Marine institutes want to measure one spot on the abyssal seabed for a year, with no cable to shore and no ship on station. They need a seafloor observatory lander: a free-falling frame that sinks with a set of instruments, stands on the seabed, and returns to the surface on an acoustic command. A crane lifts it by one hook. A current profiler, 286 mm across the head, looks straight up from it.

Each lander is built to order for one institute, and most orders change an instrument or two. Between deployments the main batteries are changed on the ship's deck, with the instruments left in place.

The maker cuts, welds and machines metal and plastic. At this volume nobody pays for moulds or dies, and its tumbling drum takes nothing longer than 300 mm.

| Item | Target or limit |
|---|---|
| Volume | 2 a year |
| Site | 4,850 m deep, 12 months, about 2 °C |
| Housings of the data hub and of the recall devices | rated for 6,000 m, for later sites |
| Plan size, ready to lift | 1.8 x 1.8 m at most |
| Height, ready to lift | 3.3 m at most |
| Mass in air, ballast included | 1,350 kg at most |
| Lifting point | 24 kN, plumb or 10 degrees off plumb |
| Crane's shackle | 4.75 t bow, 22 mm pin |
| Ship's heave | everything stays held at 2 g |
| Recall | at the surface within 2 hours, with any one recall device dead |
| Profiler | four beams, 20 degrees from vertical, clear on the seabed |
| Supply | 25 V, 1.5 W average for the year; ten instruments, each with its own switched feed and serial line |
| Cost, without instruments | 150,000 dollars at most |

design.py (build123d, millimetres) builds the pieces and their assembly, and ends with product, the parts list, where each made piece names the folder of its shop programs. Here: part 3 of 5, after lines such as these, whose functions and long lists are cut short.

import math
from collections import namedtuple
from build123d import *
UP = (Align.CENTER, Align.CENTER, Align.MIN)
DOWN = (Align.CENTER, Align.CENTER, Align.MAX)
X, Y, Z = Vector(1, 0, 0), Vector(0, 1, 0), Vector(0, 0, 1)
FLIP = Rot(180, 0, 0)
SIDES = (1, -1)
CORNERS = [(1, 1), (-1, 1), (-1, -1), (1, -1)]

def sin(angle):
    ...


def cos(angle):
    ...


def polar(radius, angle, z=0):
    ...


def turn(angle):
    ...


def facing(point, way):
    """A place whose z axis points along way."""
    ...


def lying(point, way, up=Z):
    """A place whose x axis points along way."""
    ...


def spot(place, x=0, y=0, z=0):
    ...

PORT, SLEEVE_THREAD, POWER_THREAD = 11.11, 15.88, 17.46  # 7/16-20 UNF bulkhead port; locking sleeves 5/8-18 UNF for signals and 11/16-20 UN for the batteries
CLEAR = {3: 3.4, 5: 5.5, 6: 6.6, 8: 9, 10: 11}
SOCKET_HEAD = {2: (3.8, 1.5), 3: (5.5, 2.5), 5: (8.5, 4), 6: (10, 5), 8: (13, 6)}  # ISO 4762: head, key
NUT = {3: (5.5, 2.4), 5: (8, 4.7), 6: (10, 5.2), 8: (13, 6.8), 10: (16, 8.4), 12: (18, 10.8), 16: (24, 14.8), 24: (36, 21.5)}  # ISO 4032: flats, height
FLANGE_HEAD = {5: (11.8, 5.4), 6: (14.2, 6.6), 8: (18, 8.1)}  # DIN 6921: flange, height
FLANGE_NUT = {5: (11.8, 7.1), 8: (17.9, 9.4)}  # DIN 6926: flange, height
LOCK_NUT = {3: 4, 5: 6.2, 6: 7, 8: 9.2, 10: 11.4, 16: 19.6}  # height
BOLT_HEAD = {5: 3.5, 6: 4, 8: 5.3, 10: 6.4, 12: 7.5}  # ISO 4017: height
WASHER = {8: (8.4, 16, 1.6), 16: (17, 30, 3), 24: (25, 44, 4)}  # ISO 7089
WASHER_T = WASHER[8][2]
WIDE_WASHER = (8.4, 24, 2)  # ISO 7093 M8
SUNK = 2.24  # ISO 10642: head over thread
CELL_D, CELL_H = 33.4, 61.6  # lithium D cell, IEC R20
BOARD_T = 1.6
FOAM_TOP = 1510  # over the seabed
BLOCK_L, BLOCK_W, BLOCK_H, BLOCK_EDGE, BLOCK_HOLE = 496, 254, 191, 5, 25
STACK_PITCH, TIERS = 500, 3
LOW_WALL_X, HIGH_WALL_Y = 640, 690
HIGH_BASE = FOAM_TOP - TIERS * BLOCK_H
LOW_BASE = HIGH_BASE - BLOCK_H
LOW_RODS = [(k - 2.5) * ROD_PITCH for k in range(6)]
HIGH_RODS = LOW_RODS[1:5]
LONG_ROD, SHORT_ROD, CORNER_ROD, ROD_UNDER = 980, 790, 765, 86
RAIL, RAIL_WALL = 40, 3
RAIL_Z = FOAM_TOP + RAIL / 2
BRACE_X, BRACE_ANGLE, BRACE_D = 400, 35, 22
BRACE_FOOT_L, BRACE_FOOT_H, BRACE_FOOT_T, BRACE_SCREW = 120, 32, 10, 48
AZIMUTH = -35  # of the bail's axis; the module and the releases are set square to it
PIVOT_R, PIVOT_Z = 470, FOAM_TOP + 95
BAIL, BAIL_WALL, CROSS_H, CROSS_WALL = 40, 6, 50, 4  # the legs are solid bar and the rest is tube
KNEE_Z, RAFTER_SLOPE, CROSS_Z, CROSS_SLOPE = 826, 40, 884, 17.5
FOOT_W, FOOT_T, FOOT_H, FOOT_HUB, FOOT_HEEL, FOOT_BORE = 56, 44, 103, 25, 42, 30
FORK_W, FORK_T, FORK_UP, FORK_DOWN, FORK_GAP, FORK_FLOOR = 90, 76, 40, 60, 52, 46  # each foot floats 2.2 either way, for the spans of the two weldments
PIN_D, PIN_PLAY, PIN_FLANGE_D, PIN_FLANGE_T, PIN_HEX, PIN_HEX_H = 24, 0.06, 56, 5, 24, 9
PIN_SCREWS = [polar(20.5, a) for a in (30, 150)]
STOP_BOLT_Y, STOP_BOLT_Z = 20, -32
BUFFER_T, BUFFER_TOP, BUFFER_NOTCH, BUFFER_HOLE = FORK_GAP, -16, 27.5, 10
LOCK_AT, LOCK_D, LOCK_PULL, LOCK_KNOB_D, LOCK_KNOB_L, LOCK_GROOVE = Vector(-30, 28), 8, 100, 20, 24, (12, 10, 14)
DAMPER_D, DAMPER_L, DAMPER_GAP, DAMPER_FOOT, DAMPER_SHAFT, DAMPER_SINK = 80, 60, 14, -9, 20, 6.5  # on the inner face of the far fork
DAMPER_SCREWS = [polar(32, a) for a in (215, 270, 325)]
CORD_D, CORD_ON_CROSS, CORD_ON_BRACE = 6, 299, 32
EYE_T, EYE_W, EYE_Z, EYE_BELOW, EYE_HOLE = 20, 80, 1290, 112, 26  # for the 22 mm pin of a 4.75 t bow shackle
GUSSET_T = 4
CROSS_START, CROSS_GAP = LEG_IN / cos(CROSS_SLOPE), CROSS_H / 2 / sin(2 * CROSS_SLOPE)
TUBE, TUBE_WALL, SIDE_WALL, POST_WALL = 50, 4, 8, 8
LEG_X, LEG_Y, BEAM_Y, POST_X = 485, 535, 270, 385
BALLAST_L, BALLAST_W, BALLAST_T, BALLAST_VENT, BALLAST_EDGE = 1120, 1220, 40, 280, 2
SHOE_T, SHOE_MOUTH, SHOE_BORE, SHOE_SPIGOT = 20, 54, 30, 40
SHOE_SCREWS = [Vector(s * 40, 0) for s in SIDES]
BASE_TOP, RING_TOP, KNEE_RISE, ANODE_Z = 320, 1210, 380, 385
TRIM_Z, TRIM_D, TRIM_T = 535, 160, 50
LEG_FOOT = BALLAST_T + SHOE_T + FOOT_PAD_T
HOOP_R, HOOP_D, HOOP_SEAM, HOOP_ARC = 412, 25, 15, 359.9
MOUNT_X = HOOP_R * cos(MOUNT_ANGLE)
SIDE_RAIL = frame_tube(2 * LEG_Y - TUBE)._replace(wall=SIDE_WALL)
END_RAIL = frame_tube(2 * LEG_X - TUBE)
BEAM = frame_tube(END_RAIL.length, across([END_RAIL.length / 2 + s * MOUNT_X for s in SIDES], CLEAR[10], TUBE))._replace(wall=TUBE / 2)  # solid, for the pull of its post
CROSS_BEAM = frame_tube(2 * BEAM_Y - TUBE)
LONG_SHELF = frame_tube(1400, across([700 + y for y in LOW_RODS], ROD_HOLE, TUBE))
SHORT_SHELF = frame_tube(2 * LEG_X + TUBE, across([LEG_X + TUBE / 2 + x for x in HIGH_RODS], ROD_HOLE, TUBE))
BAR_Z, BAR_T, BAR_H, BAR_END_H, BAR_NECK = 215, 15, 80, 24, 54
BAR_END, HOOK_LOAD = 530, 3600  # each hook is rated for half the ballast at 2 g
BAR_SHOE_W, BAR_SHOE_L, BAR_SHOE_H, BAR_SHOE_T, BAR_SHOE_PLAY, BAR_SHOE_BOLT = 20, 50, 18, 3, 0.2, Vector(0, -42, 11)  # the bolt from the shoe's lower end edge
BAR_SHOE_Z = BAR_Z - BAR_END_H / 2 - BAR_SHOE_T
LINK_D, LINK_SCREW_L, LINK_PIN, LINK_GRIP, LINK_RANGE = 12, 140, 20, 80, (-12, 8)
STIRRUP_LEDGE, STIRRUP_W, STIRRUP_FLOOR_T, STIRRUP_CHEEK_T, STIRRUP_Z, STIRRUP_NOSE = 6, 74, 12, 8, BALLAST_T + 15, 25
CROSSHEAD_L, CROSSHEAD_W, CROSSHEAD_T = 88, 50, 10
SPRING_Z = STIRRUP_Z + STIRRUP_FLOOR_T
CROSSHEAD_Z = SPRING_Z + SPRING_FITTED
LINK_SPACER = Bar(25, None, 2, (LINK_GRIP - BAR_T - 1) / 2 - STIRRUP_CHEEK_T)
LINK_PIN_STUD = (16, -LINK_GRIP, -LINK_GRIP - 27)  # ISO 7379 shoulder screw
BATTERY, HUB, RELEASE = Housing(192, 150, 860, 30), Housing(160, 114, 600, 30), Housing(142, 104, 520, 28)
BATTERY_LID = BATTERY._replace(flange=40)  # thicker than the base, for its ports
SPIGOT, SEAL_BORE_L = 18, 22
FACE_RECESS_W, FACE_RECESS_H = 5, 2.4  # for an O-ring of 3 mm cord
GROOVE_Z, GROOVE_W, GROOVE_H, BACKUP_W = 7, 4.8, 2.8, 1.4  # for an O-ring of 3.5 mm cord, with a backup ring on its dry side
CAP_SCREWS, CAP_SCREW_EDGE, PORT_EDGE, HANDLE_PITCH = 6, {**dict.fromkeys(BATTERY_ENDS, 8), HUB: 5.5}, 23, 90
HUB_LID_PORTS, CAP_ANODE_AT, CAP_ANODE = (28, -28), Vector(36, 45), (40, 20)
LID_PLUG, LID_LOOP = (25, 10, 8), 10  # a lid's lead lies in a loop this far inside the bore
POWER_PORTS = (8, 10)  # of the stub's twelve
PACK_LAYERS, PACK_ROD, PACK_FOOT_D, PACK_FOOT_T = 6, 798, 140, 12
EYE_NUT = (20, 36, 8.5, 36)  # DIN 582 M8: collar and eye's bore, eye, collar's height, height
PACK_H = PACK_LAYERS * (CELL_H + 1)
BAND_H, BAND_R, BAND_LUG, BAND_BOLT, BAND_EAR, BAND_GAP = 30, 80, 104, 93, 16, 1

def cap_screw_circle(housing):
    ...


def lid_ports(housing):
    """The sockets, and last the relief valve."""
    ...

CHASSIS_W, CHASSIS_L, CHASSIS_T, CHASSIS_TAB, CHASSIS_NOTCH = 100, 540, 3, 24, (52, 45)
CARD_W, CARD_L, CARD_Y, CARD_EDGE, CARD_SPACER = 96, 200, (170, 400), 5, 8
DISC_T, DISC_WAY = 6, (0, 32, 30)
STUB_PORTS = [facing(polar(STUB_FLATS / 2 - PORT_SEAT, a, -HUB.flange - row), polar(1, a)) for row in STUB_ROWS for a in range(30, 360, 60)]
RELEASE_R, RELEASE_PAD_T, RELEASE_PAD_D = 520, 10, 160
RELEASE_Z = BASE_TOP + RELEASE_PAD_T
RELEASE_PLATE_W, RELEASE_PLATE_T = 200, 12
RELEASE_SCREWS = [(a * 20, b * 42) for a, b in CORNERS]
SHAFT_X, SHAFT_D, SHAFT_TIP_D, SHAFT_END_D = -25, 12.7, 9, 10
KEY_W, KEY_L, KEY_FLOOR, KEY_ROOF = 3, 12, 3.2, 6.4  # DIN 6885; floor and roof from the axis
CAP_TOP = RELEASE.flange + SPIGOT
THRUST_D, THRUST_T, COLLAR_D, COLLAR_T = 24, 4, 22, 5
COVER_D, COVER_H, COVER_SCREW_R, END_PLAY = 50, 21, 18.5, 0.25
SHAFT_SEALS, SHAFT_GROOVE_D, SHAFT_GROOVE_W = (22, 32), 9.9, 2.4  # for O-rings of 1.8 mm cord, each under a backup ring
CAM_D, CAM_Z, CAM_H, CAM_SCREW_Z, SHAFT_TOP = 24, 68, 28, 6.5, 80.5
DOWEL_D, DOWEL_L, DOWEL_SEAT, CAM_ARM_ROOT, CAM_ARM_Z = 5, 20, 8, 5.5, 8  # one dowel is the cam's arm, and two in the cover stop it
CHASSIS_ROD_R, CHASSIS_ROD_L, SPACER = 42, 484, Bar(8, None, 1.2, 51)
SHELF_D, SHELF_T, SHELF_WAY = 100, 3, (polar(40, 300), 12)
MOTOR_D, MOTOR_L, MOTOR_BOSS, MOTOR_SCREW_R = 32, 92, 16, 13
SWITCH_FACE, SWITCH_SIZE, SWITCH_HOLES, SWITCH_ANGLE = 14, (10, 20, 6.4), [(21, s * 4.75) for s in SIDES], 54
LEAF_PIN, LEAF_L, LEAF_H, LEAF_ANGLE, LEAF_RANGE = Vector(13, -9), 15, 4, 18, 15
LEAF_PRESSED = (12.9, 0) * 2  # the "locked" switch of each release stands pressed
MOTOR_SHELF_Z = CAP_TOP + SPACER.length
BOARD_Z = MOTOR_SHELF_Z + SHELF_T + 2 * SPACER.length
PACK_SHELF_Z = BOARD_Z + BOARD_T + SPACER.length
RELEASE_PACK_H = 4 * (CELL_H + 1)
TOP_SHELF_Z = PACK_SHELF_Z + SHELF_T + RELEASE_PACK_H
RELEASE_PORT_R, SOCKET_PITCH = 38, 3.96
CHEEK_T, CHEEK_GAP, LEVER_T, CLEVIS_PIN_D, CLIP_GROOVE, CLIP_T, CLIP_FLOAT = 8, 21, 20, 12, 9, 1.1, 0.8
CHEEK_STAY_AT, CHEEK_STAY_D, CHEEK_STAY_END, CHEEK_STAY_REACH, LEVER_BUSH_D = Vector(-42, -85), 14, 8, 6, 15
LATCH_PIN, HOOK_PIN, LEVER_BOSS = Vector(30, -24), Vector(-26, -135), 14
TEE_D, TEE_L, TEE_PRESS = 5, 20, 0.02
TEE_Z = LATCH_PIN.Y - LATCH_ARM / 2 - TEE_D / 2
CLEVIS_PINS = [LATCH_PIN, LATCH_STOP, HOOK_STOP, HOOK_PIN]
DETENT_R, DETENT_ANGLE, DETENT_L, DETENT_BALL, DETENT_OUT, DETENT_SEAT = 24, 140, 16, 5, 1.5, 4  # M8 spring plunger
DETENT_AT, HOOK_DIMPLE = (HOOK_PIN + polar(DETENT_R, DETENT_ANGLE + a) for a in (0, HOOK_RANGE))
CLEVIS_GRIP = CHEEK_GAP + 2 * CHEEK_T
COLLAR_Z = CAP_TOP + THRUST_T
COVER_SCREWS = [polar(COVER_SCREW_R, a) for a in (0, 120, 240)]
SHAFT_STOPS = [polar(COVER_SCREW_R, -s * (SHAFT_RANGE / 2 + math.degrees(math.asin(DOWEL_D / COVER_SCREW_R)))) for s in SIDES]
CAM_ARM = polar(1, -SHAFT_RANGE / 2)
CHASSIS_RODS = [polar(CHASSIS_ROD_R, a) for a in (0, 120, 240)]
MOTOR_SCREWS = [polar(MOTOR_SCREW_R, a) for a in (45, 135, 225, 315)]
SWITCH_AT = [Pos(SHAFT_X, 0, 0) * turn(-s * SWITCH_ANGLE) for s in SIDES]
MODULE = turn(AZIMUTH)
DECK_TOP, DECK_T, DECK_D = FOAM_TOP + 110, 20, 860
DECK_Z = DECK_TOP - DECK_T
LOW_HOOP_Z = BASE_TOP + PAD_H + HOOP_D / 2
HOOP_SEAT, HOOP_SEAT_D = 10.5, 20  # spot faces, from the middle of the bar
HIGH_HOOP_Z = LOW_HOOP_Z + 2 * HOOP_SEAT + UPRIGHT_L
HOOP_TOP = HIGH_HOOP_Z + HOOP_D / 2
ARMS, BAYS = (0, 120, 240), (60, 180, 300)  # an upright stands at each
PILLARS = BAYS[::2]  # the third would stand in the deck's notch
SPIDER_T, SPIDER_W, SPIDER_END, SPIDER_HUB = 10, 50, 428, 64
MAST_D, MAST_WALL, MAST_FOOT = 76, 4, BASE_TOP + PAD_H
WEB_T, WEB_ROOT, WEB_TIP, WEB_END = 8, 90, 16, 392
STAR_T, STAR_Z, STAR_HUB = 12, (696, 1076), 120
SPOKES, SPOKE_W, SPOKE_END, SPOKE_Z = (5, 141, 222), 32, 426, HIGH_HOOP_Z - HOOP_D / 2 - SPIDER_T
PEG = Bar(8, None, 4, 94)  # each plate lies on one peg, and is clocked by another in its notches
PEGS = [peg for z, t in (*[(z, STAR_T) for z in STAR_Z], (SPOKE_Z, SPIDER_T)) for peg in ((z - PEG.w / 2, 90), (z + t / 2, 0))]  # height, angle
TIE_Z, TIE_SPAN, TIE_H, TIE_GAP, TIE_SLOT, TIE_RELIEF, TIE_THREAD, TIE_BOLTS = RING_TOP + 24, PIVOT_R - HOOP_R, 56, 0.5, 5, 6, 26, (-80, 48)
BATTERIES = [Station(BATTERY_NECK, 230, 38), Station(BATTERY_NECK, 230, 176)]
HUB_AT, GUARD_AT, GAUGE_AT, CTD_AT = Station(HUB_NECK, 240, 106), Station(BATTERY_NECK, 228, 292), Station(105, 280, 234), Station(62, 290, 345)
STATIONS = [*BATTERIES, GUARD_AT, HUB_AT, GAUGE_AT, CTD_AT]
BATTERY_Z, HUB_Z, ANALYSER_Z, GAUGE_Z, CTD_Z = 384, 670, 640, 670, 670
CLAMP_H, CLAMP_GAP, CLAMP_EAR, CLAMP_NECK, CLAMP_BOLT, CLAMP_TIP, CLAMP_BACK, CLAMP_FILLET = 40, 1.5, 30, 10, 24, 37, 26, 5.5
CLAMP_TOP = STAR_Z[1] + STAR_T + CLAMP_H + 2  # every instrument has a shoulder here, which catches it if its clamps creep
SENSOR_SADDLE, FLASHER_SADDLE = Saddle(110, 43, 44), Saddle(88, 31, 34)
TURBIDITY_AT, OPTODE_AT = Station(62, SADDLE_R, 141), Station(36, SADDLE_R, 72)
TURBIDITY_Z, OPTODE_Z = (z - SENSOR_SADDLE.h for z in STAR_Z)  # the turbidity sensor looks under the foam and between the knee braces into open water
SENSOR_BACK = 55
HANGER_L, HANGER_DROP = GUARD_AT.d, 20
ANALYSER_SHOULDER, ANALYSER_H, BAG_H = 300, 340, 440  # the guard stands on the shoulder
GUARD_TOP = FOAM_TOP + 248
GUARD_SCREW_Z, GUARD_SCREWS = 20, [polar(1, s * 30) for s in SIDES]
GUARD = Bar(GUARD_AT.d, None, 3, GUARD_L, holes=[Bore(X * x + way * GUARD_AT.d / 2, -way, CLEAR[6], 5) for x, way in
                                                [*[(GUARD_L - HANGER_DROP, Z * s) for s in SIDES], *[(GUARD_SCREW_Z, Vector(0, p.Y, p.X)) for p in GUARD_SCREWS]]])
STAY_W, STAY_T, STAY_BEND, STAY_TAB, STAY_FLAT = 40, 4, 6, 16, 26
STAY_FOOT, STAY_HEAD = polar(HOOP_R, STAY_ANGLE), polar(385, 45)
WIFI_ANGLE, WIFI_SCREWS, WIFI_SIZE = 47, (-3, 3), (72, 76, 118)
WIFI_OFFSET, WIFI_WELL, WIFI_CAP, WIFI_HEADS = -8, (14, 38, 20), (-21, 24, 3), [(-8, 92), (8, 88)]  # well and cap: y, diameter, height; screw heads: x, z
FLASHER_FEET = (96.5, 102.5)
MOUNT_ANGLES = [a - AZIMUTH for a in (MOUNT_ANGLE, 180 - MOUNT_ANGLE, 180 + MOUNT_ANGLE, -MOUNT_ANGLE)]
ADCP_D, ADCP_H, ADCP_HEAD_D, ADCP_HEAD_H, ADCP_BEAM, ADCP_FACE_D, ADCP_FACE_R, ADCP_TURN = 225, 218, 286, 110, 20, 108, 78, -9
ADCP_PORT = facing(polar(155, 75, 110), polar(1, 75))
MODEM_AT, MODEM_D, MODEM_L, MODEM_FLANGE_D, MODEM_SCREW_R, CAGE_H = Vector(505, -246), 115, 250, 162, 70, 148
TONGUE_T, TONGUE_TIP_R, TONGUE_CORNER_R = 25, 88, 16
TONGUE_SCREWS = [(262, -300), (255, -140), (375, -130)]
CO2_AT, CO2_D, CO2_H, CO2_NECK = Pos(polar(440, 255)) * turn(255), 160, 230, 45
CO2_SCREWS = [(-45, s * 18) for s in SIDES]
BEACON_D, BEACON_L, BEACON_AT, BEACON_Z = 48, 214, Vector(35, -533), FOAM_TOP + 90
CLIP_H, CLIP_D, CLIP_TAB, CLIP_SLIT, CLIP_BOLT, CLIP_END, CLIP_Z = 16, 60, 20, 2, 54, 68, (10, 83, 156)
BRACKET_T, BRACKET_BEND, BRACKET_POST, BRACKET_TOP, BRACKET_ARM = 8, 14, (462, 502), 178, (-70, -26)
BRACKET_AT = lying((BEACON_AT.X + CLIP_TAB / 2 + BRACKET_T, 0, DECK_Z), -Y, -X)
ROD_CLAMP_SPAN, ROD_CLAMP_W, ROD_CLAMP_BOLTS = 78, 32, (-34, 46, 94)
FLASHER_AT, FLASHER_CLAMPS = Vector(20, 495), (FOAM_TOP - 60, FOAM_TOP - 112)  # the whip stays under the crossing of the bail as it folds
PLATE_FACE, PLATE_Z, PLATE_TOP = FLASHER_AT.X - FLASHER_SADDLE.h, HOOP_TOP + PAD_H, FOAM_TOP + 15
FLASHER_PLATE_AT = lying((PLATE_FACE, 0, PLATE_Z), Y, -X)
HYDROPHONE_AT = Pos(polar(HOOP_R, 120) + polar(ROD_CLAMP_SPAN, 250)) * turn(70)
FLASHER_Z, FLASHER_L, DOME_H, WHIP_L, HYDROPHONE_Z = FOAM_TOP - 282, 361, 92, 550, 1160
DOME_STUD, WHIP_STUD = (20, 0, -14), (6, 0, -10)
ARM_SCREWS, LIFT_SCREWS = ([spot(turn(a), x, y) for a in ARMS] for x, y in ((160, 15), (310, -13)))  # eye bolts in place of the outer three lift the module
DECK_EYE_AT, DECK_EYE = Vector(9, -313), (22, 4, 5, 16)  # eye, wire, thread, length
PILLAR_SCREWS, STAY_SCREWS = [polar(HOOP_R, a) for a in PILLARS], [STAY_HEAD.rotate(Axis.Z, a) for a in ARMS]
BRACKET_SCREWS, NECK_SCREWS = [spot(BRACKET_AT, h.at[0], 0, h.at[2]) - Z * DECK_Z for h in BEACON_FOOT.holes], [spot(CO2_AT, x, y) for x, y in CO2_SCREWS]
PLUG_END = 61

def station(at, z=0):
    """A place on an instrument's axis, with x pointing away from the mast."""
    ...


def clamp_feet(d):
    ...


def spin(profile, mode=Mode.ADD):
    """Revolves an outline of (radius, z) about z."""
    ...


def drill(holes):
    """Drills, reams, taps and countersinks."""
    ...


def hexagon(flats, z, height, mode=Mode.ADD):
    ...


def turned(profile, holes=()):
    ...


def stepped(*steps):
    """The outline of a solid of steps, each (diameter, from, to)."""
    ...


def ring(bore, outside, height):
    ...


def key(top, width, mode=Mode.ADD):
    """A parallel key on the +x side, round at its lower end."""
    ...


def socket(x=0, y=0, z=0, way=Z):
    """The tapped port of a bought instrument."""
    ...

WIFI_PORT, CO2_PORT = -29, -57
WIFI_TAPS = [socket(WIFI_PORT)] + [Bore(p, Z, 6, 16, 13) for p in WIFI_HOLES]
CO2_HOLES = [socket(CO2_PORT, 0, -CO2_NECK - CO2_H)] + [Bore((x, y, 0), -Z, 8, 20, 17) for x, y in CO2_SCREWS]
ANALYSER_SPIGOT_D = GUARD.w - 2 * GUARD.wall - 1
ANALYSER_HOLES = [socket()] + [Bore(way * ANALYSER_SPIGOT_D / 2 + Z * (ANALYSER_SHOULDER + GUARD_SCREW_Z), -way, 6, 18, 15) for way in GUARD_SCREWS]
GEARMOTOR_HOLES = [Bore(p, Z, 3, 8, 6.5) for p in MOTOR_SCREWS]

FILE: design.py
def make_whip():
    with BuildPart() as part:
        spin(stepped((WHIP_STUD[0], WHIP_STUD[2], 0), (9, 0, 32), (2.5, 32, WHIP_L)))
        with Locations((0, 0, WHIP_L)):
            Sphere(4)
    return part.part


def make_pressure_gauge():
    return turned(stepped((GAUGE_AT.d, 0, CLAMP_TOP - GAUGE_Z), (GAUGE_AT.d + 6, CLAMP_TOP - GAUGE_Z, 490), (16, 490, 560)), [socket()])


def make_ctd():
    """The conductivity cell stands in a pierced guard."""
    with BuildPart() as part:
        spin(stepped((CTD_AT.d, 0, 480), (20, 480, 690)))
        with BuildSketch(Plane.XY.offset(CLAMP_TOP - CTD_Z)):
            RectangleRounded(64, 60, 4)
        extrude(amount=240)
        with Locations((0, 0, 500)):
            Box(58, 54, 200, align=UP, mode=Mode.SUBTRACT)
            Cylinder(10, 180, align=UP)
        with Locations(*[Pos(32, 0, z) * Rot(0, 90, 0) for z in range(530, 690, 45)]):
            Cylinder(14, 10, mode=Mode.SUBTRACT)
        drill([socket()])
    return part.part


def make_turbidity_sensor():
    return turned(stepped((TURBIDITY_AT.d, 0, 100), *[(d, z, z + 8) for z, d in zip(range(100, 148, 8), (100, 92) * 3)]), [socket()])


def make_optode():
    return turned(stepped((OPTODE_AT.d, 0, 110), (30, 110, 135)), [socket()])


def make_hydrophone():
    with BuildPart() as part:
        spin(stepped((BEACON_D, 0, 170), (22, 170, 250)))
        fillet(part.edges().group_by(Axis.Z)[-1], 10)
        drill([socket()])
    return part.part


def make_wireless_module():
    with BuildPart() as part:
        with BuildSketch():
            with Locations((WIFI_OFFSET, 0)):
                RectangleRounded(*WIFI_SIZE[:2], 10)
        extrude(amount=WIFI_SIZE[2])
        fillet(part.edges().group_by(Axis.Z)[-1], 3)
        for (y, d, height), align, mode in ((WIFI_WELL, DOWN, Mode.SUBTRACT), (WIFI_CAP, UP, Mode.ADD)):
            with Locations((WIFI_OFFSET, y, WIFI_SIZE[2])):
                Cylinder(d / 2, height, align=align, mode=mode)
        with Locations(*[facing((WIFI_OFFSET + x, -WIFI_SIZE[1] / 2, z), -Y) for x, z in WIFI_HEADS]):
            Cylinder(4, 4, align=DOWN, mode=Mode.SUBTRACT)
            Cylinder(3, 4, align=DOWN)
        drill(WIFI_TAPS)
    return part.part


def make_co2_sensor():
    """It hangs from the deck by its neck, whose top is at z = 0."""
    with BuildPart() as part:
        spin(stepped((CO2_D, -CO2_NECK - CO2_H, -CO2_NECK)))
        fillet(part.edges().filter_by(GeomType.CIRCLE), 6)
        with Locations((CO2_SCREWS[0][0], 0, 0)):
            Box(36, 64, CO2_NECK, align=DOWN)
        drill(CO2_HOLES)
    return part.part


def make_analyser():
    return turned(stepped((GUARD_AT.d, 0, ANALYSER_SHOULDER), (ANALYSER_SPIGOT_D, ANALYSER_SHOULDER, ANALYSER_H)), ANALYSER_HOLES)


def make_reagent_bags():
    """They hang by an eye, whose hole lies along x through the origin."""
    with BuildPart() as part:
        with Locations((0, 0, -70)):
            Box(80, 130, BAG_H, align=DOWN)
        fillet(part.edges(), 30)
        with BuildSketch(Plane.YZ):
            with Locations((0, -25)):
                SlotOverall(100, 16, rotation=90)
            Circle(3.1, mode=Mode.SUBTRACT)
        extrude(amount=2, both=True)
    return part.part


def cell_pack(cells, layers, bore=0):
    """Layers of D cells between spot-welded tab plates."""
    with BuildPart() as part:
        with Locations(*[p + Z * (k * (CELL_H + 1)) for p in cells for k in range(layers)]):
            Cylinder(CELL_D / 2, CELL_H + 1, align=UP)
        Cylinder(max(p.length for p in cells), layers * (CELL_H + 1), align=UP)
        if bore:
            Hole(bore / 2)
    return part.part


def make_battery_pack():
    return cell_pack([polar(55.5, 18 + 36 * k) for k in range(10)], PACK_LAYERS, CLEAR[8])


def make_release_pack():
    """Its end plates slide on the three chassis rods."""
    with BuildPart() as part:
        add(cell_pack([polar(19.5, a) for a in (0, 120, 240)], 4))
        with BuildSketch(Plane.XY, Plane.XY.offset(RELEASE_PACK_H - 1)):
            RegularPolygon(CHASSIS_ROD_R, 3)
            offset(amount=6)
            with Locations(*CHASSIS_RODS):
                Circle(CLEAR[5] / 2, mode=Mode.SUBTRACT)
        extrude(amount=1)
    return part.part


def make_gearmotor():
    return turned([(SHAFT_END_D / 2, -2), (MOTOR_BOSS / 2, -2), (MOTOR_BOSS / 2, 0), (MOTOR_D / 2, 0), (MOTOR_D / 2, 48), (14, 48), (14, MOTOR_L), (0, MOTOR_L), (0, 8), (7, 8), (7, 4), (SHAFT_END_D / 2, 4)], GEARMOTOR_HOLES)


def make_gearmotor_output():
    with BuildPart() as part:
        spin(stepped((SHAFT_END_D - 0.04, -17, 4), (13.9, 4, 8)))
        key(-4, KEY_W - 0.02)
    return part.part


def make_switch():
    """Its origin is on the cam's axis, at the shelf's underside."""
    with BuildPart() as part:
        with Locations((SWITCH_FACE, 0, 0)):
            Box(*SWITCH_SIZE, align=(Align.MIN, Align.CENTER, Align.MAX))
        with Locations(LEAF_PIN + X):
            Box(4, 2, SWITCH_SIZE[2], align=DOWN)
        with Locations(LEAF_PIN - Z * SWITCH_SIZE[2] / 2):
            Box(2, 2, LEAF_H + 0.1, mode=Mode.SUBTRACT)
            Cylinder(0.52, SWITCH_SIZE[2], mode=Mode.SUBTRACT)
        with Locations(*SWITCH_HOLES):
            Hole(1.15)
    return part.part


def make_switch_lever():
    """The switch's own spring holds it out; its tip travels 4 mm."""
    with BuildPart() as part:
        with Locations(Pos(LEAF_PIN - Z * SWITCH_SIZE[2] / 2) * turn(LEAF_ANGLE)):
            Cylinder(0.5, SWITCH_SIZE[2])
            Box(0.3, LEAF_L, LEAF_H, align=(Align.CENTER, Align.MIN, Align.CENTER))
    return part.part


def make_thrust_bearing():
    return turned(ring(SHAFT_D, THRUST_D, THRUST_T))


def make_detent():
    """A spring plunger, set flush in its cheek with thread-locking compound; it holds the hook open while the lander is set on a fresh ballast."""
    r = DETENT_BALL / 2
    return turned([(r - 0.2, 0), (4, 0), (4, DETENT_L), (0, DETENT_L), (0, DETENT_BALL + 0.1), (r + 0.05, DETENT_BALL + 0.1), (r + 0.05, 0.6)])


def make_detent_ball():
    with BuildPart() as part:
        Sphere(DETENT_BALL / 2)
    return part.part


def make_lid_plug():
    """An in-line plug and socket, just under a lid."""
    with BuildPart() as part:
        Box(*LID_PLUG, align=UP)
        chamfer(part.edges().filter_by(Axis.X).group_by(Axis.Z)[-1], 1.5)
    return part.part


def make_cap_anode():
    with BuildPart() as part:
        spin(ring(CLEAR[6], *CAP_ANODE))
        fillet(part.edges().group_by(Axis.Z)[-1].sort_by(SortBy.RADIUS)[-1], 4)
    return part.part


def make_transducer():
    with BuildPart() as part:
        spin(stepped((PORT, -12, 0), (40, 0, 20), (46, 20, 90)))
        fillet(part.edges().group_by(Axis.Z)[-1], 14)
    return part.part


def make_bulkhead(thread=SLEEVE_THREAD):
    """Wet-mateable socket; its seat is at z = 0."""
    with BuildPart() as part:
        spin(stepped((PORT, -12, 0), (thread, 0, 18), (13, 18, 26)))
        hexagon(19, 0, 8)
    return part.part


def plug(d, end, thread=SLEEVE_THREAD):
    with BuildPart() as part:
        spin([(thread / 2, 8), (d / 2, 8), (d / 2, end - 6), (d / 2 - 4, end), (0, end), (0, 26), (thread / 2, 26)])
        with Locations((0, 0, 14)):
            with PolarLocations(d / 2 + 1, 8):
                Cylinder(2.2, end, align=UP, mode=Mode.SUBTRACT)
    return part.part


def make_plug():
    return plug(26, PLUG_END)


def make_power_plug():
    return plug(30, PLUG_END, POWER_THREAD)


def make_profiler_plug():
    return plug(38, PLUG_END + 18)


def make_relief_valve():
    with BuildPart() as part:
        spin(stepped((PORT, -12, 0), (16, 0, 16)))
        hexagon(19, 0, 8)
    return part.part


def make_handle():
    with BuildPart() as part:
        with BuildSketch(Plane.YZ):
            Trapezoid(HANDLE_PITCH + 18, 42, 78, align=(Align.CENTER, Align.MIN))
            Trapezoid(HANDLE_PITCH - 16, 30, 75, align=(Align.CENTER, Align.MIN), mode=Mode.SUBTRACT)
        extrude(amount=10, both=True)
        with Locations(*[(0, s * HANDLE_PITCH / 2, 42) for s in SIDES]):
            CounterBoreHole(CLEAR[6] / 2, 5.5, 33)
    return part.part


def make_card_spacer():
    return turned(ring(3.2, 6, CARD_SPACER))


def make_shaft_backup():
    with BuildPart() as part:
        spin(ring(SHAFT_GROOVE_D, SHAFT_D, BACKUP_W - 0.1))
        Box(SHAFT_D, 0.1, SHAFT_D, rotation=(60, 0, 0), align=(Align.MIN, Align.CENTER, Align.CENTER), mode=Mode.SUBTRACT)
    return part.part


def make_backup_ring(housing):
    return turned(ring(housing.bore - 2 * GROOVE_H, housing.bore - 0.2, BACKUP_W - 0.1))


# ================================================================ standard parts
def make_o_ring(bore, cord):
    with BuildPart() as part:
        Torus((bore + cord) / 2, cord / 2)
    return part.part


def make_cap_screw(d, length):
    head, key = SOCKET_HEAD[d]
    with BuildPart() as part:
        spin(stepped((d, -length, 0), (head, 0, d)))
        hexagon(key, d / 2, d / 2, Mode.SUBTRACT)
    return part.part


def make_button_screw(d, length):
    with BuildPart() as part:
        spin([(0, -length), (d / 2, -length), (d / 2, 0), (0.875 * d, 0), (0.875 * d, 0.1 * d), (0.7 * d, 0.37 * d), (0.4 * d, 0.55 * d), (0, 0.55 * d)])
        hexagon(SOCKET_HEAD[d][1] - 1, 0.2 * d, d, Mode.SUBTRACT)
    return part.part


def make_sunk_screw(d, length):
    with BuildPart() as part:
        spin([(0, -length), (d / 2, -length), (d / 2, (1 - SUNK) * d / 2), (SUNK * d / 2, 0), (0, 0)])
        hexagon(0.63 * d, -0.4 * d, d, Mode.SUBTRACT)
    return part.part

def make_bolt(d, length):
    with BuildPart() as part:
        Cylinder(d / 2, length, align=DOWN)
        hexagon(NUT[d][0], 0, BOLT_HEAD[d])
    return part.part


def make_flange_screw(d, length):
    """Its flange spreads the load on plastic."""
    flange, height = FLANGE_HEAD[d]
    with BuildPart() as part:
        spin([(0, -length), (d / 2, -length), (d / 2, 0), (flange / 2, 0), (flange / 2, 1.2), (NUT[d][0] / 2, 2.4), (0, 2.4)])
        hexagon(NUT[d][0], 0, height)
    return part.part


def make_nut(d, lock=False):
    flats, height = NUT[d]
    with BuildPart() as part:
        hexagon(flats, 0, height)
        spin([(0, 0), (flats / 2, 0), (0.6 * flats, 0.06 * flats), (0.6 * flats, height - 0.06 * flats), (flats / 2, height), (0, height)], Mode.INTERSECT)
        if lock:
            Cylinder(0.45 * flats, LOCK_NUT[d], align=UP)
        Hole(d / 2)
    return part.part


def make_flange_nut(d):
    flange, height = FLANGE_NUT[d]
    with BuildPart() as part:
        spin([(0, 0), (flange / 2, 0), (flange / 2, 1.2), (NUT[d][0] / 2, 2.4), (0.45 * NUT[d][0], height), (0, height)])
        hexagon(NUT[d][0], 0, NUT[d][1])
        Hole(d / 2)
    return part.part


def make_dowel():
    with BuildPart() as part:
        Cylinder(DOWEL_D / 2, DOWEL_L, align=UP)
        chamfer(part.edges().filter_by(GeomType.CIRCLE), 0.5)
    return part.part


def make_washer(d):
    return turned(ring(*WASHER[d]))


def make_clip_washer():
    """Isolates a stainless bolt's head from the aluminium bracket."""
    return turned(ring(*WIDE_WASHER))


def make_stud(d, length):
    return turned(stepped((d, -length, 0)))


def make_tee_pin():
    """Ceramic, so that it doesn't gall."""
    with BuildPart() as part:
        Cylinder((TEE_D + TEE_PRESS) / 2, TEE_L, align=UP)
        chamfer(part.edges().filter_by(GeomType.CIRCLE), 0.4)
    return part.part


def make_eye_nut():
    collar, eye, seat, height = EYE_NUT
    with BuildPart() as part:
        Cylinder(collar / 2, seat, align=UP)
        with Locations(Pos(0, 0, height - eye / 2) * Rot(90, 0, 0)):
            Torus((eye + collar) / 4, (eye - collar) / 4)
        Cylinder(4, height - eye / 2, align=UP, mode=Mode.SUBTRACT)
    return part.part


def make_deck_eye():
    eye, wire, d, length = DECK_EYE
    with BuildPart() as part:
        spin(stepped((d, -length, 0), (2 * d, 0, wire / 2)))
        with Locations(Pos(0, 0, eye / 2 + 0.5) * Rot(90, 0, 0)):
            Torus((eye - wire) / 2, wire / 2)
    return part.part


def make_link_pin():
    d, shoulder, tip = LINK_PIN_STUD
    with BuildPart() as part:
        spin(stepped((d, tip, shoulder), (LINK_PIN - 0.05, shoulder, 0), (30, 0, 14)))
        hexagon(10, 6, 8, Mode.SUBTRACT)
    return part.part


def make_e_clip():
    with BuildPart() as part:
        spin(ring(CLIP_GROOVE, 18.5, CLIP_T))
        Box(10, 7.6, CLIP_T, align=(Align.MIN, Align.CENTER, Align.MIN), mode=Mode.SUBTRACT)
    return part.part


# ================================================================ where every copy stands; a fastener's z axis points the way it comes from
XZ, YZ = Location(Plane.XZ), Location(Plane.YZ)
BOTH = [turn(0), turn(180)]


def every(*levels):
    """Each place of the last list within each place of the lists before."""
    places = [Location()]
    for level in map(list, levels):
        places = [a * (b if isinstance(b, Location) else Pos(b)) for a in places for b in level]
    return places


def rise(*heights):
    return [Pos(0, 0, z) for z in heights]


def under(*heights):
    return [Pos(0, 0, z) * FLIP for z in heights]


RING_LEVELS = rise(BASE_TOP - TUBE / 2, RING_TOP - TUBE / 2)
LEGS = [Pos(a * LEG_X, b * LEG_Y) for a, b in CORNERS]
LOW_ROD_AT = every(BOTH, [(LOW_WALL_X, y) for y in LOW_RODS])
INNER_ROD_AT, OUTER_ROD_AT = (every(BOTH, [(x, HIGH_WALL_Y) for x in xs]) for xs in (HIGH_RODS[1:3], HIGH_RODS[::3]))
SHELF_UNDERSIDES = every(LOW_ROD_AT, under(LOW_BASE - TUBE)) + every(INNER_ROD_AT + OUTER_ROD_AT, under(HIGH_BASE - TUBE))
BRACE_AT = every(rise(RAIL_Z), BOTH, [Location(), Rot(0, 180, 0)], [(BRACE_X, RAIL / 2 + BRACE_FOOT_T - HIGH_WALL_Y)])
BAIL_AT = MODULE * Pos(0, 0, PIVOT_Z)
BAIL_SIDES = every([BAIL_AT], BOTH)
FORK_AT = every(BAIL_SIDES, [(PIVOT_R, 0)])
CROSS_AT = every(BAIL_SIDES, [lying((0, 0, CROSS_Z), (cos(CROSS_SLOPE), 0, sin(CROSS_SLOPE)), -Y)])
CORD_HITCH, CORD_EYE = CROSS_AT[1] * Pos(-CORD_ON_CROSS, 0), BRACE_AT[3] * turn(BRACE_ANGLE) * Pos(CORD_ON_BRACE, 0)
CORD_ENDS = [spot(CORD_HITCH, z=BAIL / 2 + CORD_D + 0.5), CORD_EYE.position + Z * (BRACE_D / 2 + CORD_D + 0.5)]  # the two knots
LOCK_PIN_AT = FORK_AT[0] * Pos(-FORK_T / 2, LOCK_AT.X, LOCK_AT.Y) * turn(180) * YZ
DAMPER_AT = FORK_AT[1] * Pos(-FORK_T / 2, 0) * turn(180) * YZ
MOUNT_AT = [Pos(a * MOUNT_X, b * BEAM_Y) for a, b in CORNERS]
ANODE_AT = every(BOTH, [facing((LEG_X - TUBE / 2, s * LEG_Y, ANODE_Z), -X) for s in SIDES])
TRIM_AT = facing((TUBE / 2 - LEG_X, -LEG_Y, TRIM_Z), X)
LINK_PIN_AT = MODULE * Pos(LINK_GRIP / 2, 0, BAR_Z) * YZ
BAR_SHOES = every([MODULE], BOTH, [(0, BAR_END, BAR_SHOE_Z)])
BAR_SHOE_BOLTS = every(BAR_SHOES, [facing(BAR_SHOE_BOLT + X * BAR_SHOE_W / 2, X)])

RELEASES = every([MODULE], BOTH, [(0, RELEASE_R, RELEASE_Z)])
RELEASE_LOW, RELEASE_HIGH = Pos(0, 0, RELEASE.flange), Pos(0, 0, RELEASE.flange + RELEASE.length) * FLIP
RELEASE_CAPS = every(RELEASES, [RELEASE_LOW, RELEASE_HIGH])
RELEASE_TOPS = every(RELEASES, rise(2 * RELEASE.flange + RELEASE.length))
SHAFTS = every(RELEASES, [(SHAFT_X, 0)])
BAND_SCREWS = every(RELEASE_CAPS, BOTH, [facing((BAND_BOLT, BAND_GAP + BAND_EAR, 0), Y)])
SWITCHES = every(RELEASES, rise(MOTOR_SHELF_Z), SWITCH_AT)
DETENTS = every(RELEASES, [XZ], [DETENT_AT + Z * CHEEK_GAP / 2])
BACKUP_AT = rise(GROOVE_Z + GROOVE_W + 0.1)

BATTERY_LOW = [MODULE * station(at, BATTERY_Z) for at in BATTERIES]
BATTERY_CAPS = every(BATTERY_LOW, [Location(), *under(BATTERY.length)])
BATTERY_FACES = every(BATTERY_LOW, [*rise(-BATTERY.flange), *under(BATTERY.length + BATTERY_LID.flange)])
BATTERY_SCREWS = every(BATTERY_FACES[::2], cap_screw_circle(BATTERY), [FLIP])
BONDS = range(0, len(BATTERY_SCREWS), CAP_SCREWS)  # the first screw of each base
BATTERY_TOPS = every(BATTERY_LOW, rise(BATTERY.length + BATTERY_LID.flange))
HUB_LOW = MODULE * station(HUB_AT, HUB_Z)
HUB_CAPS = every([HUB_LOW], [Location(), *under(HUB.length)])
HUB_TOP = HUB_LOW * Pos(0, 0, HUB.length + HUB.flange)
CHASSIS_AT = HUB_LOW * Pos(0, CHASSIS_T / 2, SPIGOT) * XZ
CARD_AT = every([CHASSIS_AT * Pos(0, 0, CHASSIS_T / 2)], [Location(), Rot(0, 180, 0)], [(0, y, CHASSIS_T / 2 + CARD_SPACER) for y in CARD_Y])
PACK_Z = SPIGOT + PACK_FOOT_T
PACK_TOP = PACK_Z + 2 * PACK_H

CLAMP_AT = {at: [MODULE * station(at, z + STAR_T) for z in STAR_Z] for at in STATIONS}
SEAT, CAP = [turn(90)], [turn(-90)]
CLAMP_BOLTS = [p for at in STATIONS for p in every(CLAMP_AT[at], [facing((CLAMP_GAP + CLAMP_EAR, s * (at.d / 2 + CLAMP_BOLT), CLAMP_H / 2), X) for s in SIDES])]
CLAMP_FEET = [p for at in STATIONS for p in every(CLAMP_AT[at], SEAT, clamp_feet(at.d), rise(CLAMP_H))]
TURBIDITY, OPTODE = (MODULE * station(at, z) * YZ for at, z in ((TURBIDITY_AT, TURBIDITY_Z), (OPTODE_AT, OPTODE_Z)))
SADDLE_BOLTS = every([TURBIDITY, OPTODE], [facing((s * SENSOR_SADDLE.bolt, -SENSOR_SADDLE.h, 0), -Y) for s in SIDES])
ROD_CLAMPS = every([MODULE * HYDROPHONE_AT], rise(HYDROPHONE_Z + CLAMP_H / 2, HYDROPHONE_Z + 75))
FLASHER_SADDLES = every([MODULE * Pos(FLASHER_AT) * turn(90)], rise(*FLASHER_CLAMPS))
FLASHER_BOLTS = every(FLASHER_SADDLES, [facing((s * FLASHER_SADDLE.bolt, -FLASHER_SADDLE.h, 0), -Y) for s in SIDES])
FLASHER_FEET_AT = every([MODULE], map(turn, FLASHER_FEET), [(HOOP_R, 0)])
TIES = every([MODULE], BOTH, [(PIVOT_R, 0, TIE_Z)])
TIE_BOLT_AT = every(TIES, [facing((x, TIE_H, 0), Y) for x in TIE_BOLTS])
STAY_AT = every([MODULE], map(turn, ARMS), [lying(STAY_FOOT + Z * HOOP_TOP, STAY_HEAD - STAY_FOOT)])
ARM_ENDS, BAY_AT, PILLAR_AT = (every([MODULE], [polar(HOOP_R, a) for a in angles]) for angles in (ARMS, BAYS, PILLARS))
DECK_AT, ON_DECK = MODULE * Pos(0, 0, DECK_Z), MODULE * Pos(0, 0, DECK_TOP)
HEAD_AT = ON_DECK * Pos(0, 0, ADCP_H) * turn(ADCP_TURN)
MODEM = DECK_AT * Pos(MODEM_AT)
CO2 = DECK_AT * CO2_AT
BEACON = MODULE * Pos(BEACON_AT + Z * BEACON_Z)
BEACON_CLIPS = every([BEACON * turn(90)], rise(*CLIP_Z))
CLIP_WASHERS = every(BEACON_CLIPS, [facing((CLIP_BOLT, -CLIP_TAB / 2 - BRACKET_T, 0), -Y)])
WIFI = MODULE * turn(WIFI_ANGLE) * Pos(HOOP_R, 0, HOOP_TOP)
HANGER_AT = MODULE * station(GUARD_AT, GUARD_TOP - HANGER_DROP)
ANALYSER, GAUGE, CTD = (MODULE * station(at, z) for at, z in ((GUARD_AT, ANALYSER_Z), (GAUGE_AT, GAUGE_Z), (CTD_AT, CTD_Z)))
HYDROPHONE = MODULE * HYDROPHONE_AT * Pos(0, 0, HYDROPHONE_Z)
FLASHER = MODULE * Pos(FLASHER_AT + Z * FLASHER_Z)
SOCKETS = {"analyser": ANALYSER * FLIP, "gauge": GAUGE * FLIP, "ctd": CTD * FLIP, "hydrophone": HYDROPHONE * FLIP, "beacon": BEACON * FLIP,
           "turbidity": TURBIDITY * under(-SENSOR_BACK)[0], "optode": OPTODE * under(-SENSOR_BACK)[0], "modem": MODEM * under(-MODEM_L)[0],
           "wireless": WIFI * Pos(WIFI_PORT, 0) * FLIP, "co2": CO2 * Pos(CO2_PORT, 0, -CO2_NECK - CO2_H) * FLIP, "profiler": ON_DECK * ADCP_PORT}
BATTERY_PORTS = every(BATTERY_TOPS, lid_ports(BATTERY)[:-1])
HUB_PORTS = every([HUB_LOW], STUB_PORTS) + every([HUB_TOP], lid_ports(HUB)[:-1])  # the last two: beacon and service
HUB_POWER, HUB_SIGNAL = ([at for k, at in enumerate(HUB_PORTS) if (k in POWER_PORTS) == power] for power in (True, False))
RELEASE_PORTS = every(RELEASE_TOPS, [(0, -RELEASE_PORT_R)])
PACK_PLUGS = every(BATTERY_LOW, [(0, 35, PACK_TOP + DISC_T)])
HUB_PLUGS = every([HUB_LOW], [Pos(s * 14, -8, SPIGOT + CHASSIS_L + DISC_T) * turn(90) for s in SIDES])
RELEASE_PLUGS = every(RELEASES, [(0, 16, TOP_SHELF_Z + SHELF_T)])

PLACES = {
    "Foam block": [p for k in range(TIERS) for p in
                   every(BOTH, [Pos(LOW_WALL_X, y * STACK_PITCH, LOW_BASE + k * BLOCK_H) * turn(90) for y in (-1, 0, 1)] + [Pos(s * STACK_PITCH / 2, HIGH_WALL_Y, HIGH_BASE + k * BLOCK_H) for s in SIDES])],
    "Long rod": every(LOW_ROD_AT, rise(LOW_BASE - ROD_UNDER)),
    "Short rod": every(INNER_ROD_AT, rise(HIGH_BASE - ROD_UNDER)),
    "Corner rod": every(OUTER_ROD_AT, rise(HIGH_BASE - ROD_UNDER)),
    "Sleeve": every(LOW_ROD_AT, [lying((0, 0, FOAM_TOP - BLOCK_H), Z, X)]),
    "Rod washer": SHELF_UNDERSIDES,
    "Lower rod nut": every(SHELF_UNDERSIDES, rise(WASHER[24][2])),
    "Upper rod nut": every(LOW_ROD_AT + INNER_ROD_AT + OUTER_ROD_AT, rise(FOAM_TOP + RAIL)),
    "Top side rail": every(BOTH, [lying((LOW_WALL_X, -HIGH_WALL_Y, RAIL_Z), Y)]),
    "Top end rail": every(BOTH, [(-LOW_WALL_X, -HIGH_WALL_Y, RAIL_Z)]),
    "Corner brace": every(BRACE_AT, [turn(BRACE_ANGLE)]),
    "Brace foot": every(BRACE_AT, [XZ]),
    "Crush sleeve": every(BRACE_AT, [lying((s * BRACE_SCREW, -BRACE_FOOT_T - RAIL, 0), Y) for s in SIDES]),
    "Brace screw": every(BRACE_AT, [XZ], [(s * BRACE_SCREW, 0, BRACE_FOOT_T + RAIL) for s in SIDES]),

    "Fork": FORK_AT[1:],
    "Lock fork": FORK_AT[:1],
    "Lock pin": [LOCK_PIN_AT],
    "Damper": [DAMPER_AT],
    "Damper lever": [DAMPER_AT],
    "Damper screw": every([DAMPER_AT], DAMPER_SCREWS, rise(DAMPER_L - DAMPER_SINK)),
    "Bail cord": [Location()],
    "Bail foot": [BAIL_AT * Pos(s * PIVOT_R - FOOT_T / 2, 0) * YZ for s in SIDES],
    "Pivot bush": every(FORK_AT, [facing(X * s * FOOT_T / 2, X * s) for s in SIDES]),
    "Pivot pin": every(FORK_AT, [Pos(FORK_T / 2, 0) * YZ]),
    "Pin screw": every(FORK_AT, [Pos(FORK_T / 2 + PIN_FLANGE_T, 0) * YZ], PIN_SCREWS),
    "Buffer": every(FORK_AT, [Pos(-BUFFER_T / 2, 0) * YZ]),
    "Stop bolt": every(FORK_AT, [Pos(FORK_T / 2, s * STOP_BOLT_Y, STOP_BOLT_Z) * YZ for s in SIDES]),
    "Bail leg": every(FORK_AT, [lying((0, 0, FOOT_H), Z, Y)]),
    "Rafter": every(FORK_AT, [lying((0, 0, KNEE_Z), (-cos(RAFTER_SLOPE), 0, sin(RAFTER_SLOPE)), -Y)]),
    "Long cross": every(CROSS_AT[:1], [(-CROSS_START, 0)]),
    "Lower cross": every(CROSS_AT[1:], [(-CROSS_START, 0)]),
    "Upper cross": every(CROSS_AT[1:], [(CROSS_GAP, 0)]),
    "Gusset": every(BAIL_SIDES, [Pos(0, y) * XZ for y in (-BAIL / 2, BAIL / 2 + GUSSET_T)]),
    "Lifting eye": [BAIL_AT * Pos(-EYE_T / 2, 0, EYE_Z) * YZ],

    "Leg": [leg * lying((0, 0, LEG_FOOT), Z, X * -a) for leg, (a, _) in zip(LEGS, CORNERS)],
    "Foot pad": every(LEGS, rise(BALLAST_T + SHOE_T)),
    "Foot shoe": every(LEGS, rise(BALLAST_T)),
    "Shoe screw": every(LEGS, SHOE_SCREWS, rise(LEG_FOOT)),
    "Side rail": every(RING_LEVELS, BOTH, [lying((LEG_X, -SIDE_RAIL.length / 2, 0), Y)]),
    "End rail": every(RING_LEVELS, BOTH, [(-END_RAIL.length / 2, LEG_Y)]),
    "Beam": every(RING_LEVELS[:1], BOTH, [(-BEAM.length / 2, BEAM_Y)]),
    "Cross beam": every(RING_LEVELS[:1], [lying((0, -CROSS_BEAM.length / 2, 0), Y)]),
    "Frame sleeve": every(ANODE_AT + [TRIM_AT], [lying((0, 0, -TUBE), Z, X)]),
    "Outrigger": every(BOTH, [Pos(LEG_X + TUBE / 2, s * LEG_Y, LOW_BASE - TUBE / 2) for s in SIDES] + [lying((s * LEG_X, LEG_Y + TUBE / 2, HIGH_BASE - TUBE / 2), Y) for s in SIDES]),
    "Long shelf": every(BOTH, [lying((LOW_WALL_X, -LONG_SHELF.length / 2, LOW_BASE - TUBE / 2), Y)]),
    "Short shelf": every(BOTH, [(-SHORT_SHELF.length / 2, HIGH_WALL_Y, HIGH_BASE - TUBE / 2)]),
    "Post": every(BOTH, [lying((POST_X, -BEAM_Y, BASE_TOP), Z, Y)]),
    "Post tie": every(RING_LEVELS[1:], BOTH, [(POST_X + TUBE / 2, -BEAM_Y)]),
    "Knee brace": [leg * lying(way * (TUBE / 2 + KNEE_RISE) + Z * BASE_TOP, Z - way, Z.cross(way)) for leg, (a, b) in zip(LEGS, CORNERS) for way in (X * -a, Y * -b)],
    "Release plate": every(BOTH, [polar(RELEASE_R, AZIMUTH + 90, BASE_TOP - RELEASE_PLATE_T)]),
    "Anode": ANODE_AT,
    "Anode bolt": every(ANODE_AT, under(-TUBE)),
    "Anode nut": every(ANODE_AT, rise(24)),
    "Trim weight": every([TRIM_AT], rise(0) + under(-TUBE)),
    "Trim bolt": every([TRIM_AT], under(-TUBE - TRIM_T)),
    "Trim nut": every([TRIM_AT], rise(TRIM_T)),

    "Ballast": [Location()],
    "Locator": LEGS,
    "Link screw": rise(CROSSHEAD_Z + CROSSHEAD_T),
    "Stop sleeve": [lying((0, 0, BALLAST_T), Z, X)],
    "Crosshead": every([MODULE], rise(CROSSHEAD_Z)),
    "Link spring": rise(SPRING_Z),
    "Stirrup floor": every([MODULE], rise(STIRRUP_Z)),
    "Stirrup cheek": every([MODULE], BOTH, [Pos(LINK_GRIP / 2 - STIRRUP_CHEEK_T, 0, BAR_Z) * YZ]),
    "Link spacer": every([MODULE], BOTH, [(LINK_GRIP / 2 - STIRRUP_CHEEK_T - LINK_SPACER.length, 0, BAR_Z)]),
    "Link pin": [LINK_PIN_AT],
    "Link pin washer": every([LINK_PIN_AT], under(-LINK_GRIP)),
    "Link pin nut": every([LINK_PIN_AT], under(-LINK_GRIP - WASHER[16][2])),
    "Ballast bar": [MODULE * Pos(-BAR_T / 2, 0, BAR_Z) * YZ],
    "Bar shoe": BAR_SHOES,
    "Bar shoe bolt": BAR_SHOE_BOLTS,
    "Bar shoe nut": every(BAR_SHOE_BOLTS, under(-BAR_SHOE_W)),

    "Release pad": every(RELEASES, rise(-RELEASE_PAD_T)),
    "Release bolt": every(RELEASES, RELEASE_SCREWS, under(-RELEASE_PAD_T - RELEASE_PLATE_T - WASHER_T)),
    "Release washer": every(RELEASES, RELEASE_SCREWS, under(-RELEASE_PAD_T - RELEASE_PLATE_T)),
    "Release base": RELEASE_CAPS[::2],
    "Release lid": RELEASE_CAPS[1::2],
    "Release tube": RELEASE_CAPS[::2],
    "Release face ring": every(RELEASE_CAPS, rise(FACE_RECESS_H / 2)),
    "Release piston ring": every(RELEASE_CAPS, rise(GROOVE_Z + GROOVE_W / 2)),
    "Backup ring": every(RELEASE_CAPS, BACKUP_AT),
    "Split clamp": every(RELEASE_CAPS, BOTH),
    "Band bolt": BAND_SCREWS,
    "Cheek": every(RELEASES, [Pos(0, y) * XZ for y in (-CHEEK_GAP / 2, CLEVIS_GRIP / 2)]),
    "Hook": every(RELEASES, [Pos(0, LEVER_T / 2) * XZ]),
    "Latch": every(RELEASES, [Pos(0, LEVER_T / 2) * XZ]),
    "Lever bush": every(RELEASES, [Pos(0, LEVER_T / 2) * XZ], [LATCH_PIN, HOOK_PIN]),
    "Cheek stay": every(RELEASES, [Pos(0, CHEEK_GAP / 2) * XZ], [CHEEK_STAY_AT]),
    "Detent": DETENTS,
    "Detent ball": every(DETENTS, rise(DETENT_BALL / 2 - DETENT_OUT)),
    "Clevis pin": every(RELEASES, [XZ], CLEVIS_PINS, under(-CLEVIS_GRIP / 2)),
    "E-clip": every(RELEASES, [XZ], CLEVIS_PINS, [Pos(0, 0, CLEVIS_GRIP / 2 + CLIP_FLOAT + 0.02) * turn(90)]),
    "Release shaft": SHAFTS,
    "Tee pin": every(SHAFTS, [facing((0, -TEE_L / 2, TEE_Z), Y)]),
    "Shaft bush": SHAFTS,
    "Shaft ring": every(SHAFTS, rise(*SHAFT_SEALS)),
    "Shaft backup": every(SHAFTS, rise(*SHAFT_SEALS), rise(SHAFT_GROOVE_W / 2 + 0.1)),
    "Shaft clip": every(SHAFTS, under(-CLIP_FLOAT - 0.02)),
    "Key": SHAFTS,
    "Thrust bearing": every(SHAFTS, rise(CAP_TOP, COLLAR_Z + COLLAR_T)),
    "Bearing cover": every(SHAFTS, rise(CAP_TOP)),
    "Cover screw": every(SHAFTS, rise(CAP_TOP + COVER_H), COVER_SCREWS),
    "Cam": every(SHAFTS, rise(CAM_Z)),
    "Cam arm": every(SHAFTS, [facing(CAM_ARM * CAM_ARM_ROOT + Z * (CAM_Z + CAM_ARM_Z), CAM_ARM)]),
    "Stop dowel": every(SHAFTS, rise(CAP_TOP + COVER_H - DOWEL_SEAT), SHAFT_STOPS),
    "Set screw": every(SHAFTS, [facing((0.02 - SHAFT_END_D / 2 - 6, 0, CAM_Z + CAM_SCREW_Z), -X)]),
    "Gearmotor": every(SHAFTS, rise(MOTOR_SHELF_Z + SHELF_T)),
    "Gearmotor output": every(SHAFTS, rise(MOTOR_SHELF_Z + SHELF_T)),
    "Motor screw": every(SHAFTS, MOTOR_SCREWS, under(MOTOR_SHELF_Z)),
    "Switch": SWITCHES,

    "Switch lever": [at * Pos(LEAF_PIN) * turn(-pressed) * Pos(-LEAF_PIN) for at, pressed in zip(SWITCHES, LEAF_PRESSED)],
    "Switch screw": every(SWITCHES, SWITCH_HOLES, under(-SWITCH_SIZE[2])),
    "Shelf": every(RELEASES, rise(MOTOR_SHELF_Z, PACK_SHELF_Z, TOP_SHELF_Z)),
    "Spacer": every(RELEASES, rise(CAP_TOP, BOARD_Z - 2 * SPACER.length, BOARD_Z - SPACER.length, BOARD_Z + BOARD_T), [lying(p, Z, X) for p in CHASSIS_RODS]),
    "Chassis rod": every(RELEASES, rise(CAP_TOP - 10 + CHASSIS_ROD_L), CHASSIS_RODS),
    "Chassis nut": every(RELEASES, rise(TOP_SHELF_Z + SHELF_T), CHASSIS_RODS),
    "Release board": every(RELEASES, rise(BOARD_Z)),
    "Release pack": every(RELEASES, rise(PACK_SHELF_Z + SHELF_T)),
    "Transducer": RELEASE_TOPS,
    "Purge valve": every(RELEASE_TOPS, [(0, RELEASE_PORT_R)]),
    "Release socket": RELEASE_PORTS,
    "On-off plug": RELEASE_PORTS,
    "Lid plug": RELEASE_PLUGS + PACK_PLUGS + HUB_PLUGS,

    "Mast": [MODULE * lying((0, 0, MAST_FOOT), Z, X)],
    "Mast peg": [MODULE * turn(a) * Pos(-PEG.length / 2, 0, z) for z, a in PEGS],
    "Lower spider": every([MODULE], rise(MAST_FOOT - SPIDER_T)),
    "Upper spider": every([MODULE], rise(DECK_Z - SPIDER_T)),
    "Arm web": every([MODULE], rise(MAST_FOOT) + under(DECK_Z - SPIDER_T), map(turn, ARMS), [Pos(0, WEB_T / 2) * XZ]),
    "Star plate": every([MODULE], rise(*STAR_Z)),
    "Spoke plate": every([MODULE], rise(SPOKE_Z)),
    "Spoke screw": every([MODULE], [polar(HOOP_R, a, HIGH_HOOP_Z + HOOP_SEAT) for a in SPOKES]),
    "Tie seat": every(TIES, rise(-CLAMP_H / 2)),
    "Tie cap": every(TIES, under(CLAMP_H / 2)),
    "Tie bolt": TIE_BOLT_AT,
    "Hoop": every([MODULE], rise(LOW_HOOP_Z, HIGH_HOOP_Z)),
    "Upright": every(ARM_ENDS + BAY_AT, rise(LOW_HOOP_Z + HOOP_SEAT)),
    "Pillar": every(PILLAR_AT, rise(HIGH_HOOP_Z + HOOP_SEAT)),
    "Pillar stud": every(PILLAR_AT, rise(HIGH_HOOP_Z + 30)),
    "Arm bolt": every(ARM_ENDS, under(MAST_FOOT - SPIDER_T)),
    "Cage bolt": every(BAY_AT, under(LOW_HOOP_Z - HOOP_SEAT)) + every(ARM_ENDS + BAY_AT[1:2], rise(HIGH_HOOP_Z + HOOP_SEAT)),
    "Mast pad": rise(BASE_TOP),
    "Module pad": every([MODULE], map(turn, MOUNT_ANGLES), [(HOOP_R, 0, BASE_TOP)]) + every(FLASHER_FEET_AT, under(PLATE_Z)),
    "Module bolt": every(MOUNT_AT, under(BASE_TOP - TUBE)),
    "Module nut": every(MOUNT_AT, rise(LOW_HOOP_Z + HOOP_SEAT)),
    "Stay": STAY_AT,
    "Stay bolt": every(STAY_AT, under(-HOOP_D / 2 - HOOP_SEAT)),
    "Stay nut": every(STAY_AT, rise(STAY_T)),
    "Deck": [DECK_AT],
    "Deck eye": [ON_DECK * Pos(DECK_EYE_AT) * turn(90)],
    "Arm screw": every([ON_DECK], ARM_SCREWS),
    "Lift screw": every([ON_DECK], LIFT_SCREWS),
    "Pillar screw": every([ON_DECK], PILLAR_SCREWS),
    "Deck screw": every([ON_DECK], STAY_SCREWS + NECK_SCREWS),
    "Bracket screw": every([ON_DECK], BRACKET_SCREWS),
    "Deck nut": every([DECK_AT], STAY_SCREWS, under(-STAY_T)) + every([DECK_AT], BRACKET_SCREWS, under(-BRACKET_T)),
    "Modem plate": every([DECK_AT], rise(-TONGUE_T)),
    "Plate screw": every([ON_DECK], TONGUE_SCREWS),
    "Plate washer": every([DECK_AT], TONGUE_SCREWS, under(-TONGUE_T)),
    "Plate nut": every([DECK_AT], TONGUE_SCREWS, under(-TONGUE_T - WASHER_T)),
    "Battery seat": [p for at in STATIONS[:3] for p in every(CLAMP_AT[at], SEAT)],
    "Battery cap": [p for at in STATIONS[:3] for p in every(CLAMP_AT[at], CAP)],
    "Hub seat": every(CLAMP_AT[HUB_AT], SEAT),
    "Hub cap": every(CLAMP_AT[HUB_AT], CAP),
    "Gauge seat": every(CLAMP_AT[GAUGE_AT], SEAT),
    "Gauge cap": every(CLAMP_AT[GAUGE_AT], CAP),
    "CTD seat": every(CLAMP_AT[CTD_AT], SEAT),
    "CTD cap": every(CLAMP_AT[CTD_AT], CAP),
    "Clamp screw": CLAMP_BOLTS,
    "Foot screw": CLAMP_FEET,
    "Turbidity saddle": every([TURBIDITY], rise(-CLAMP_H / 2)),
    "Optode saddle": every([OPTODE], rise(-CLAMP_H / 2)),
    "Saddle screw": SADDLE_BOLTS,
    "Rod seat": every(ROD_CLAMPS, under(CLAMP_H / 2)),
    "Rod cap": every(ROD_CLAMPS, rise(-CLAMP_H / 2)),
    "Rod clamp screw": every(ROD_CLAMPS, [facing((x, ROD_CLAMP_W, 0), Y) for x in ROD_CLAMP_BOLTS]),
    "Flasher bracket": [MODULE * FLASHER_PLATE_AT],
    "Bracket bolt": every(FLASHER_FEET_AT, under(HIGH_HOOP_Z - HOOP_SEAT)),
    "Bracket nut": every(FLASHER_FEET_AT, rise(PLATE_Z + BRACKET_T)),
    "Flasher saddle": every(FLASHER_SADDLES, rise(-CLAMP_H / 2)),
    "Flasher screw": FLASHER_BOLTS,
    "Flasher nut": every(FLASHER_BOLTS, under(-2 * FLASHER_SADDLE.h - BRACKET_T)),
    "Beacon bracket": [MODULE * BRACKET_AT],
    "Beacon clip": every(BEACON_CLIPS, rise(-CLIP_H / 2)),
    "Clip washer": CLIP_WASHERS,
    "Clip bolt": every(CLIP_WASHERS, rise(WIDE_WASHER[2])),
    "Clip nut": every(BEACON_CLIPS, [facing((CLIP_BOLT, CLIP_TAB / 2, 0), Y)]),
    "Reagent guard": [HANGER_AT * lying((0, 0, HANGER_DROP - GUARD.length), Z, X)],
    "Guard screw": every([ANALYSER], rise(ANALYSER_SHOULDER + GUARD_SCREW_Z), [facing(way * GUARD.w / 2, way) for way in GUARD_SCREWS]),
    "Hanger": [HANGER_AT * Pos(HANGER_L / 2, 0) * YZ],
    "Hanger nut": every([HANGER_AT], BOTH, [Pos(-math.sqrt((GUARD.w / 2 - GUARD.wall) ** 2 - (NUT[6][0] / 2) ** 2), 0) * YZ]),
    "Reagent bags": [HANGER_AT],

    "Battery tube": BATTERY_LOW,
    "Battery base": BATTERY_LOW,
    "Battery lid": BATTERY_CAPS[1::2],
    "Battery face ring": every(BATTERY_CAPS, rise(FACE_RECESS_H / 2)),
    "Battery piston ring": every(BATTERY_CAPS, rise(GROOVE_Z + GROOVE_W / 2)),
    "Battery backup ring": every(BATTERY_CAPS, BACKUP_AT),
    "Battery screw": [at for k, at in enumerate(BATTERY_SCREWS) if k not in BONDS],
    "Bonding screw": [BATTERY_SCREWS[k] for k in BONDS],
    "Battery lid screw": every(BATTERY_FACES[1::2], cap_screw_circle(BATTERY_LID), [FLIP]),
    "Cap anode": every(BATTERY_FACES, [CAP_ANODE_AT], [FLIP]),
    "Anode screw": every(BATTERY_FACES, [CAP_ANODE_AT], under(-CAP_ANODE[1])),
    "Battery pack": every(BATTERY_LOW, rise(PACK_Z, PACK_Z + PACK_H)),
    "Pack foot": every(BATTERY_LOW, rise(SPIGOT)),
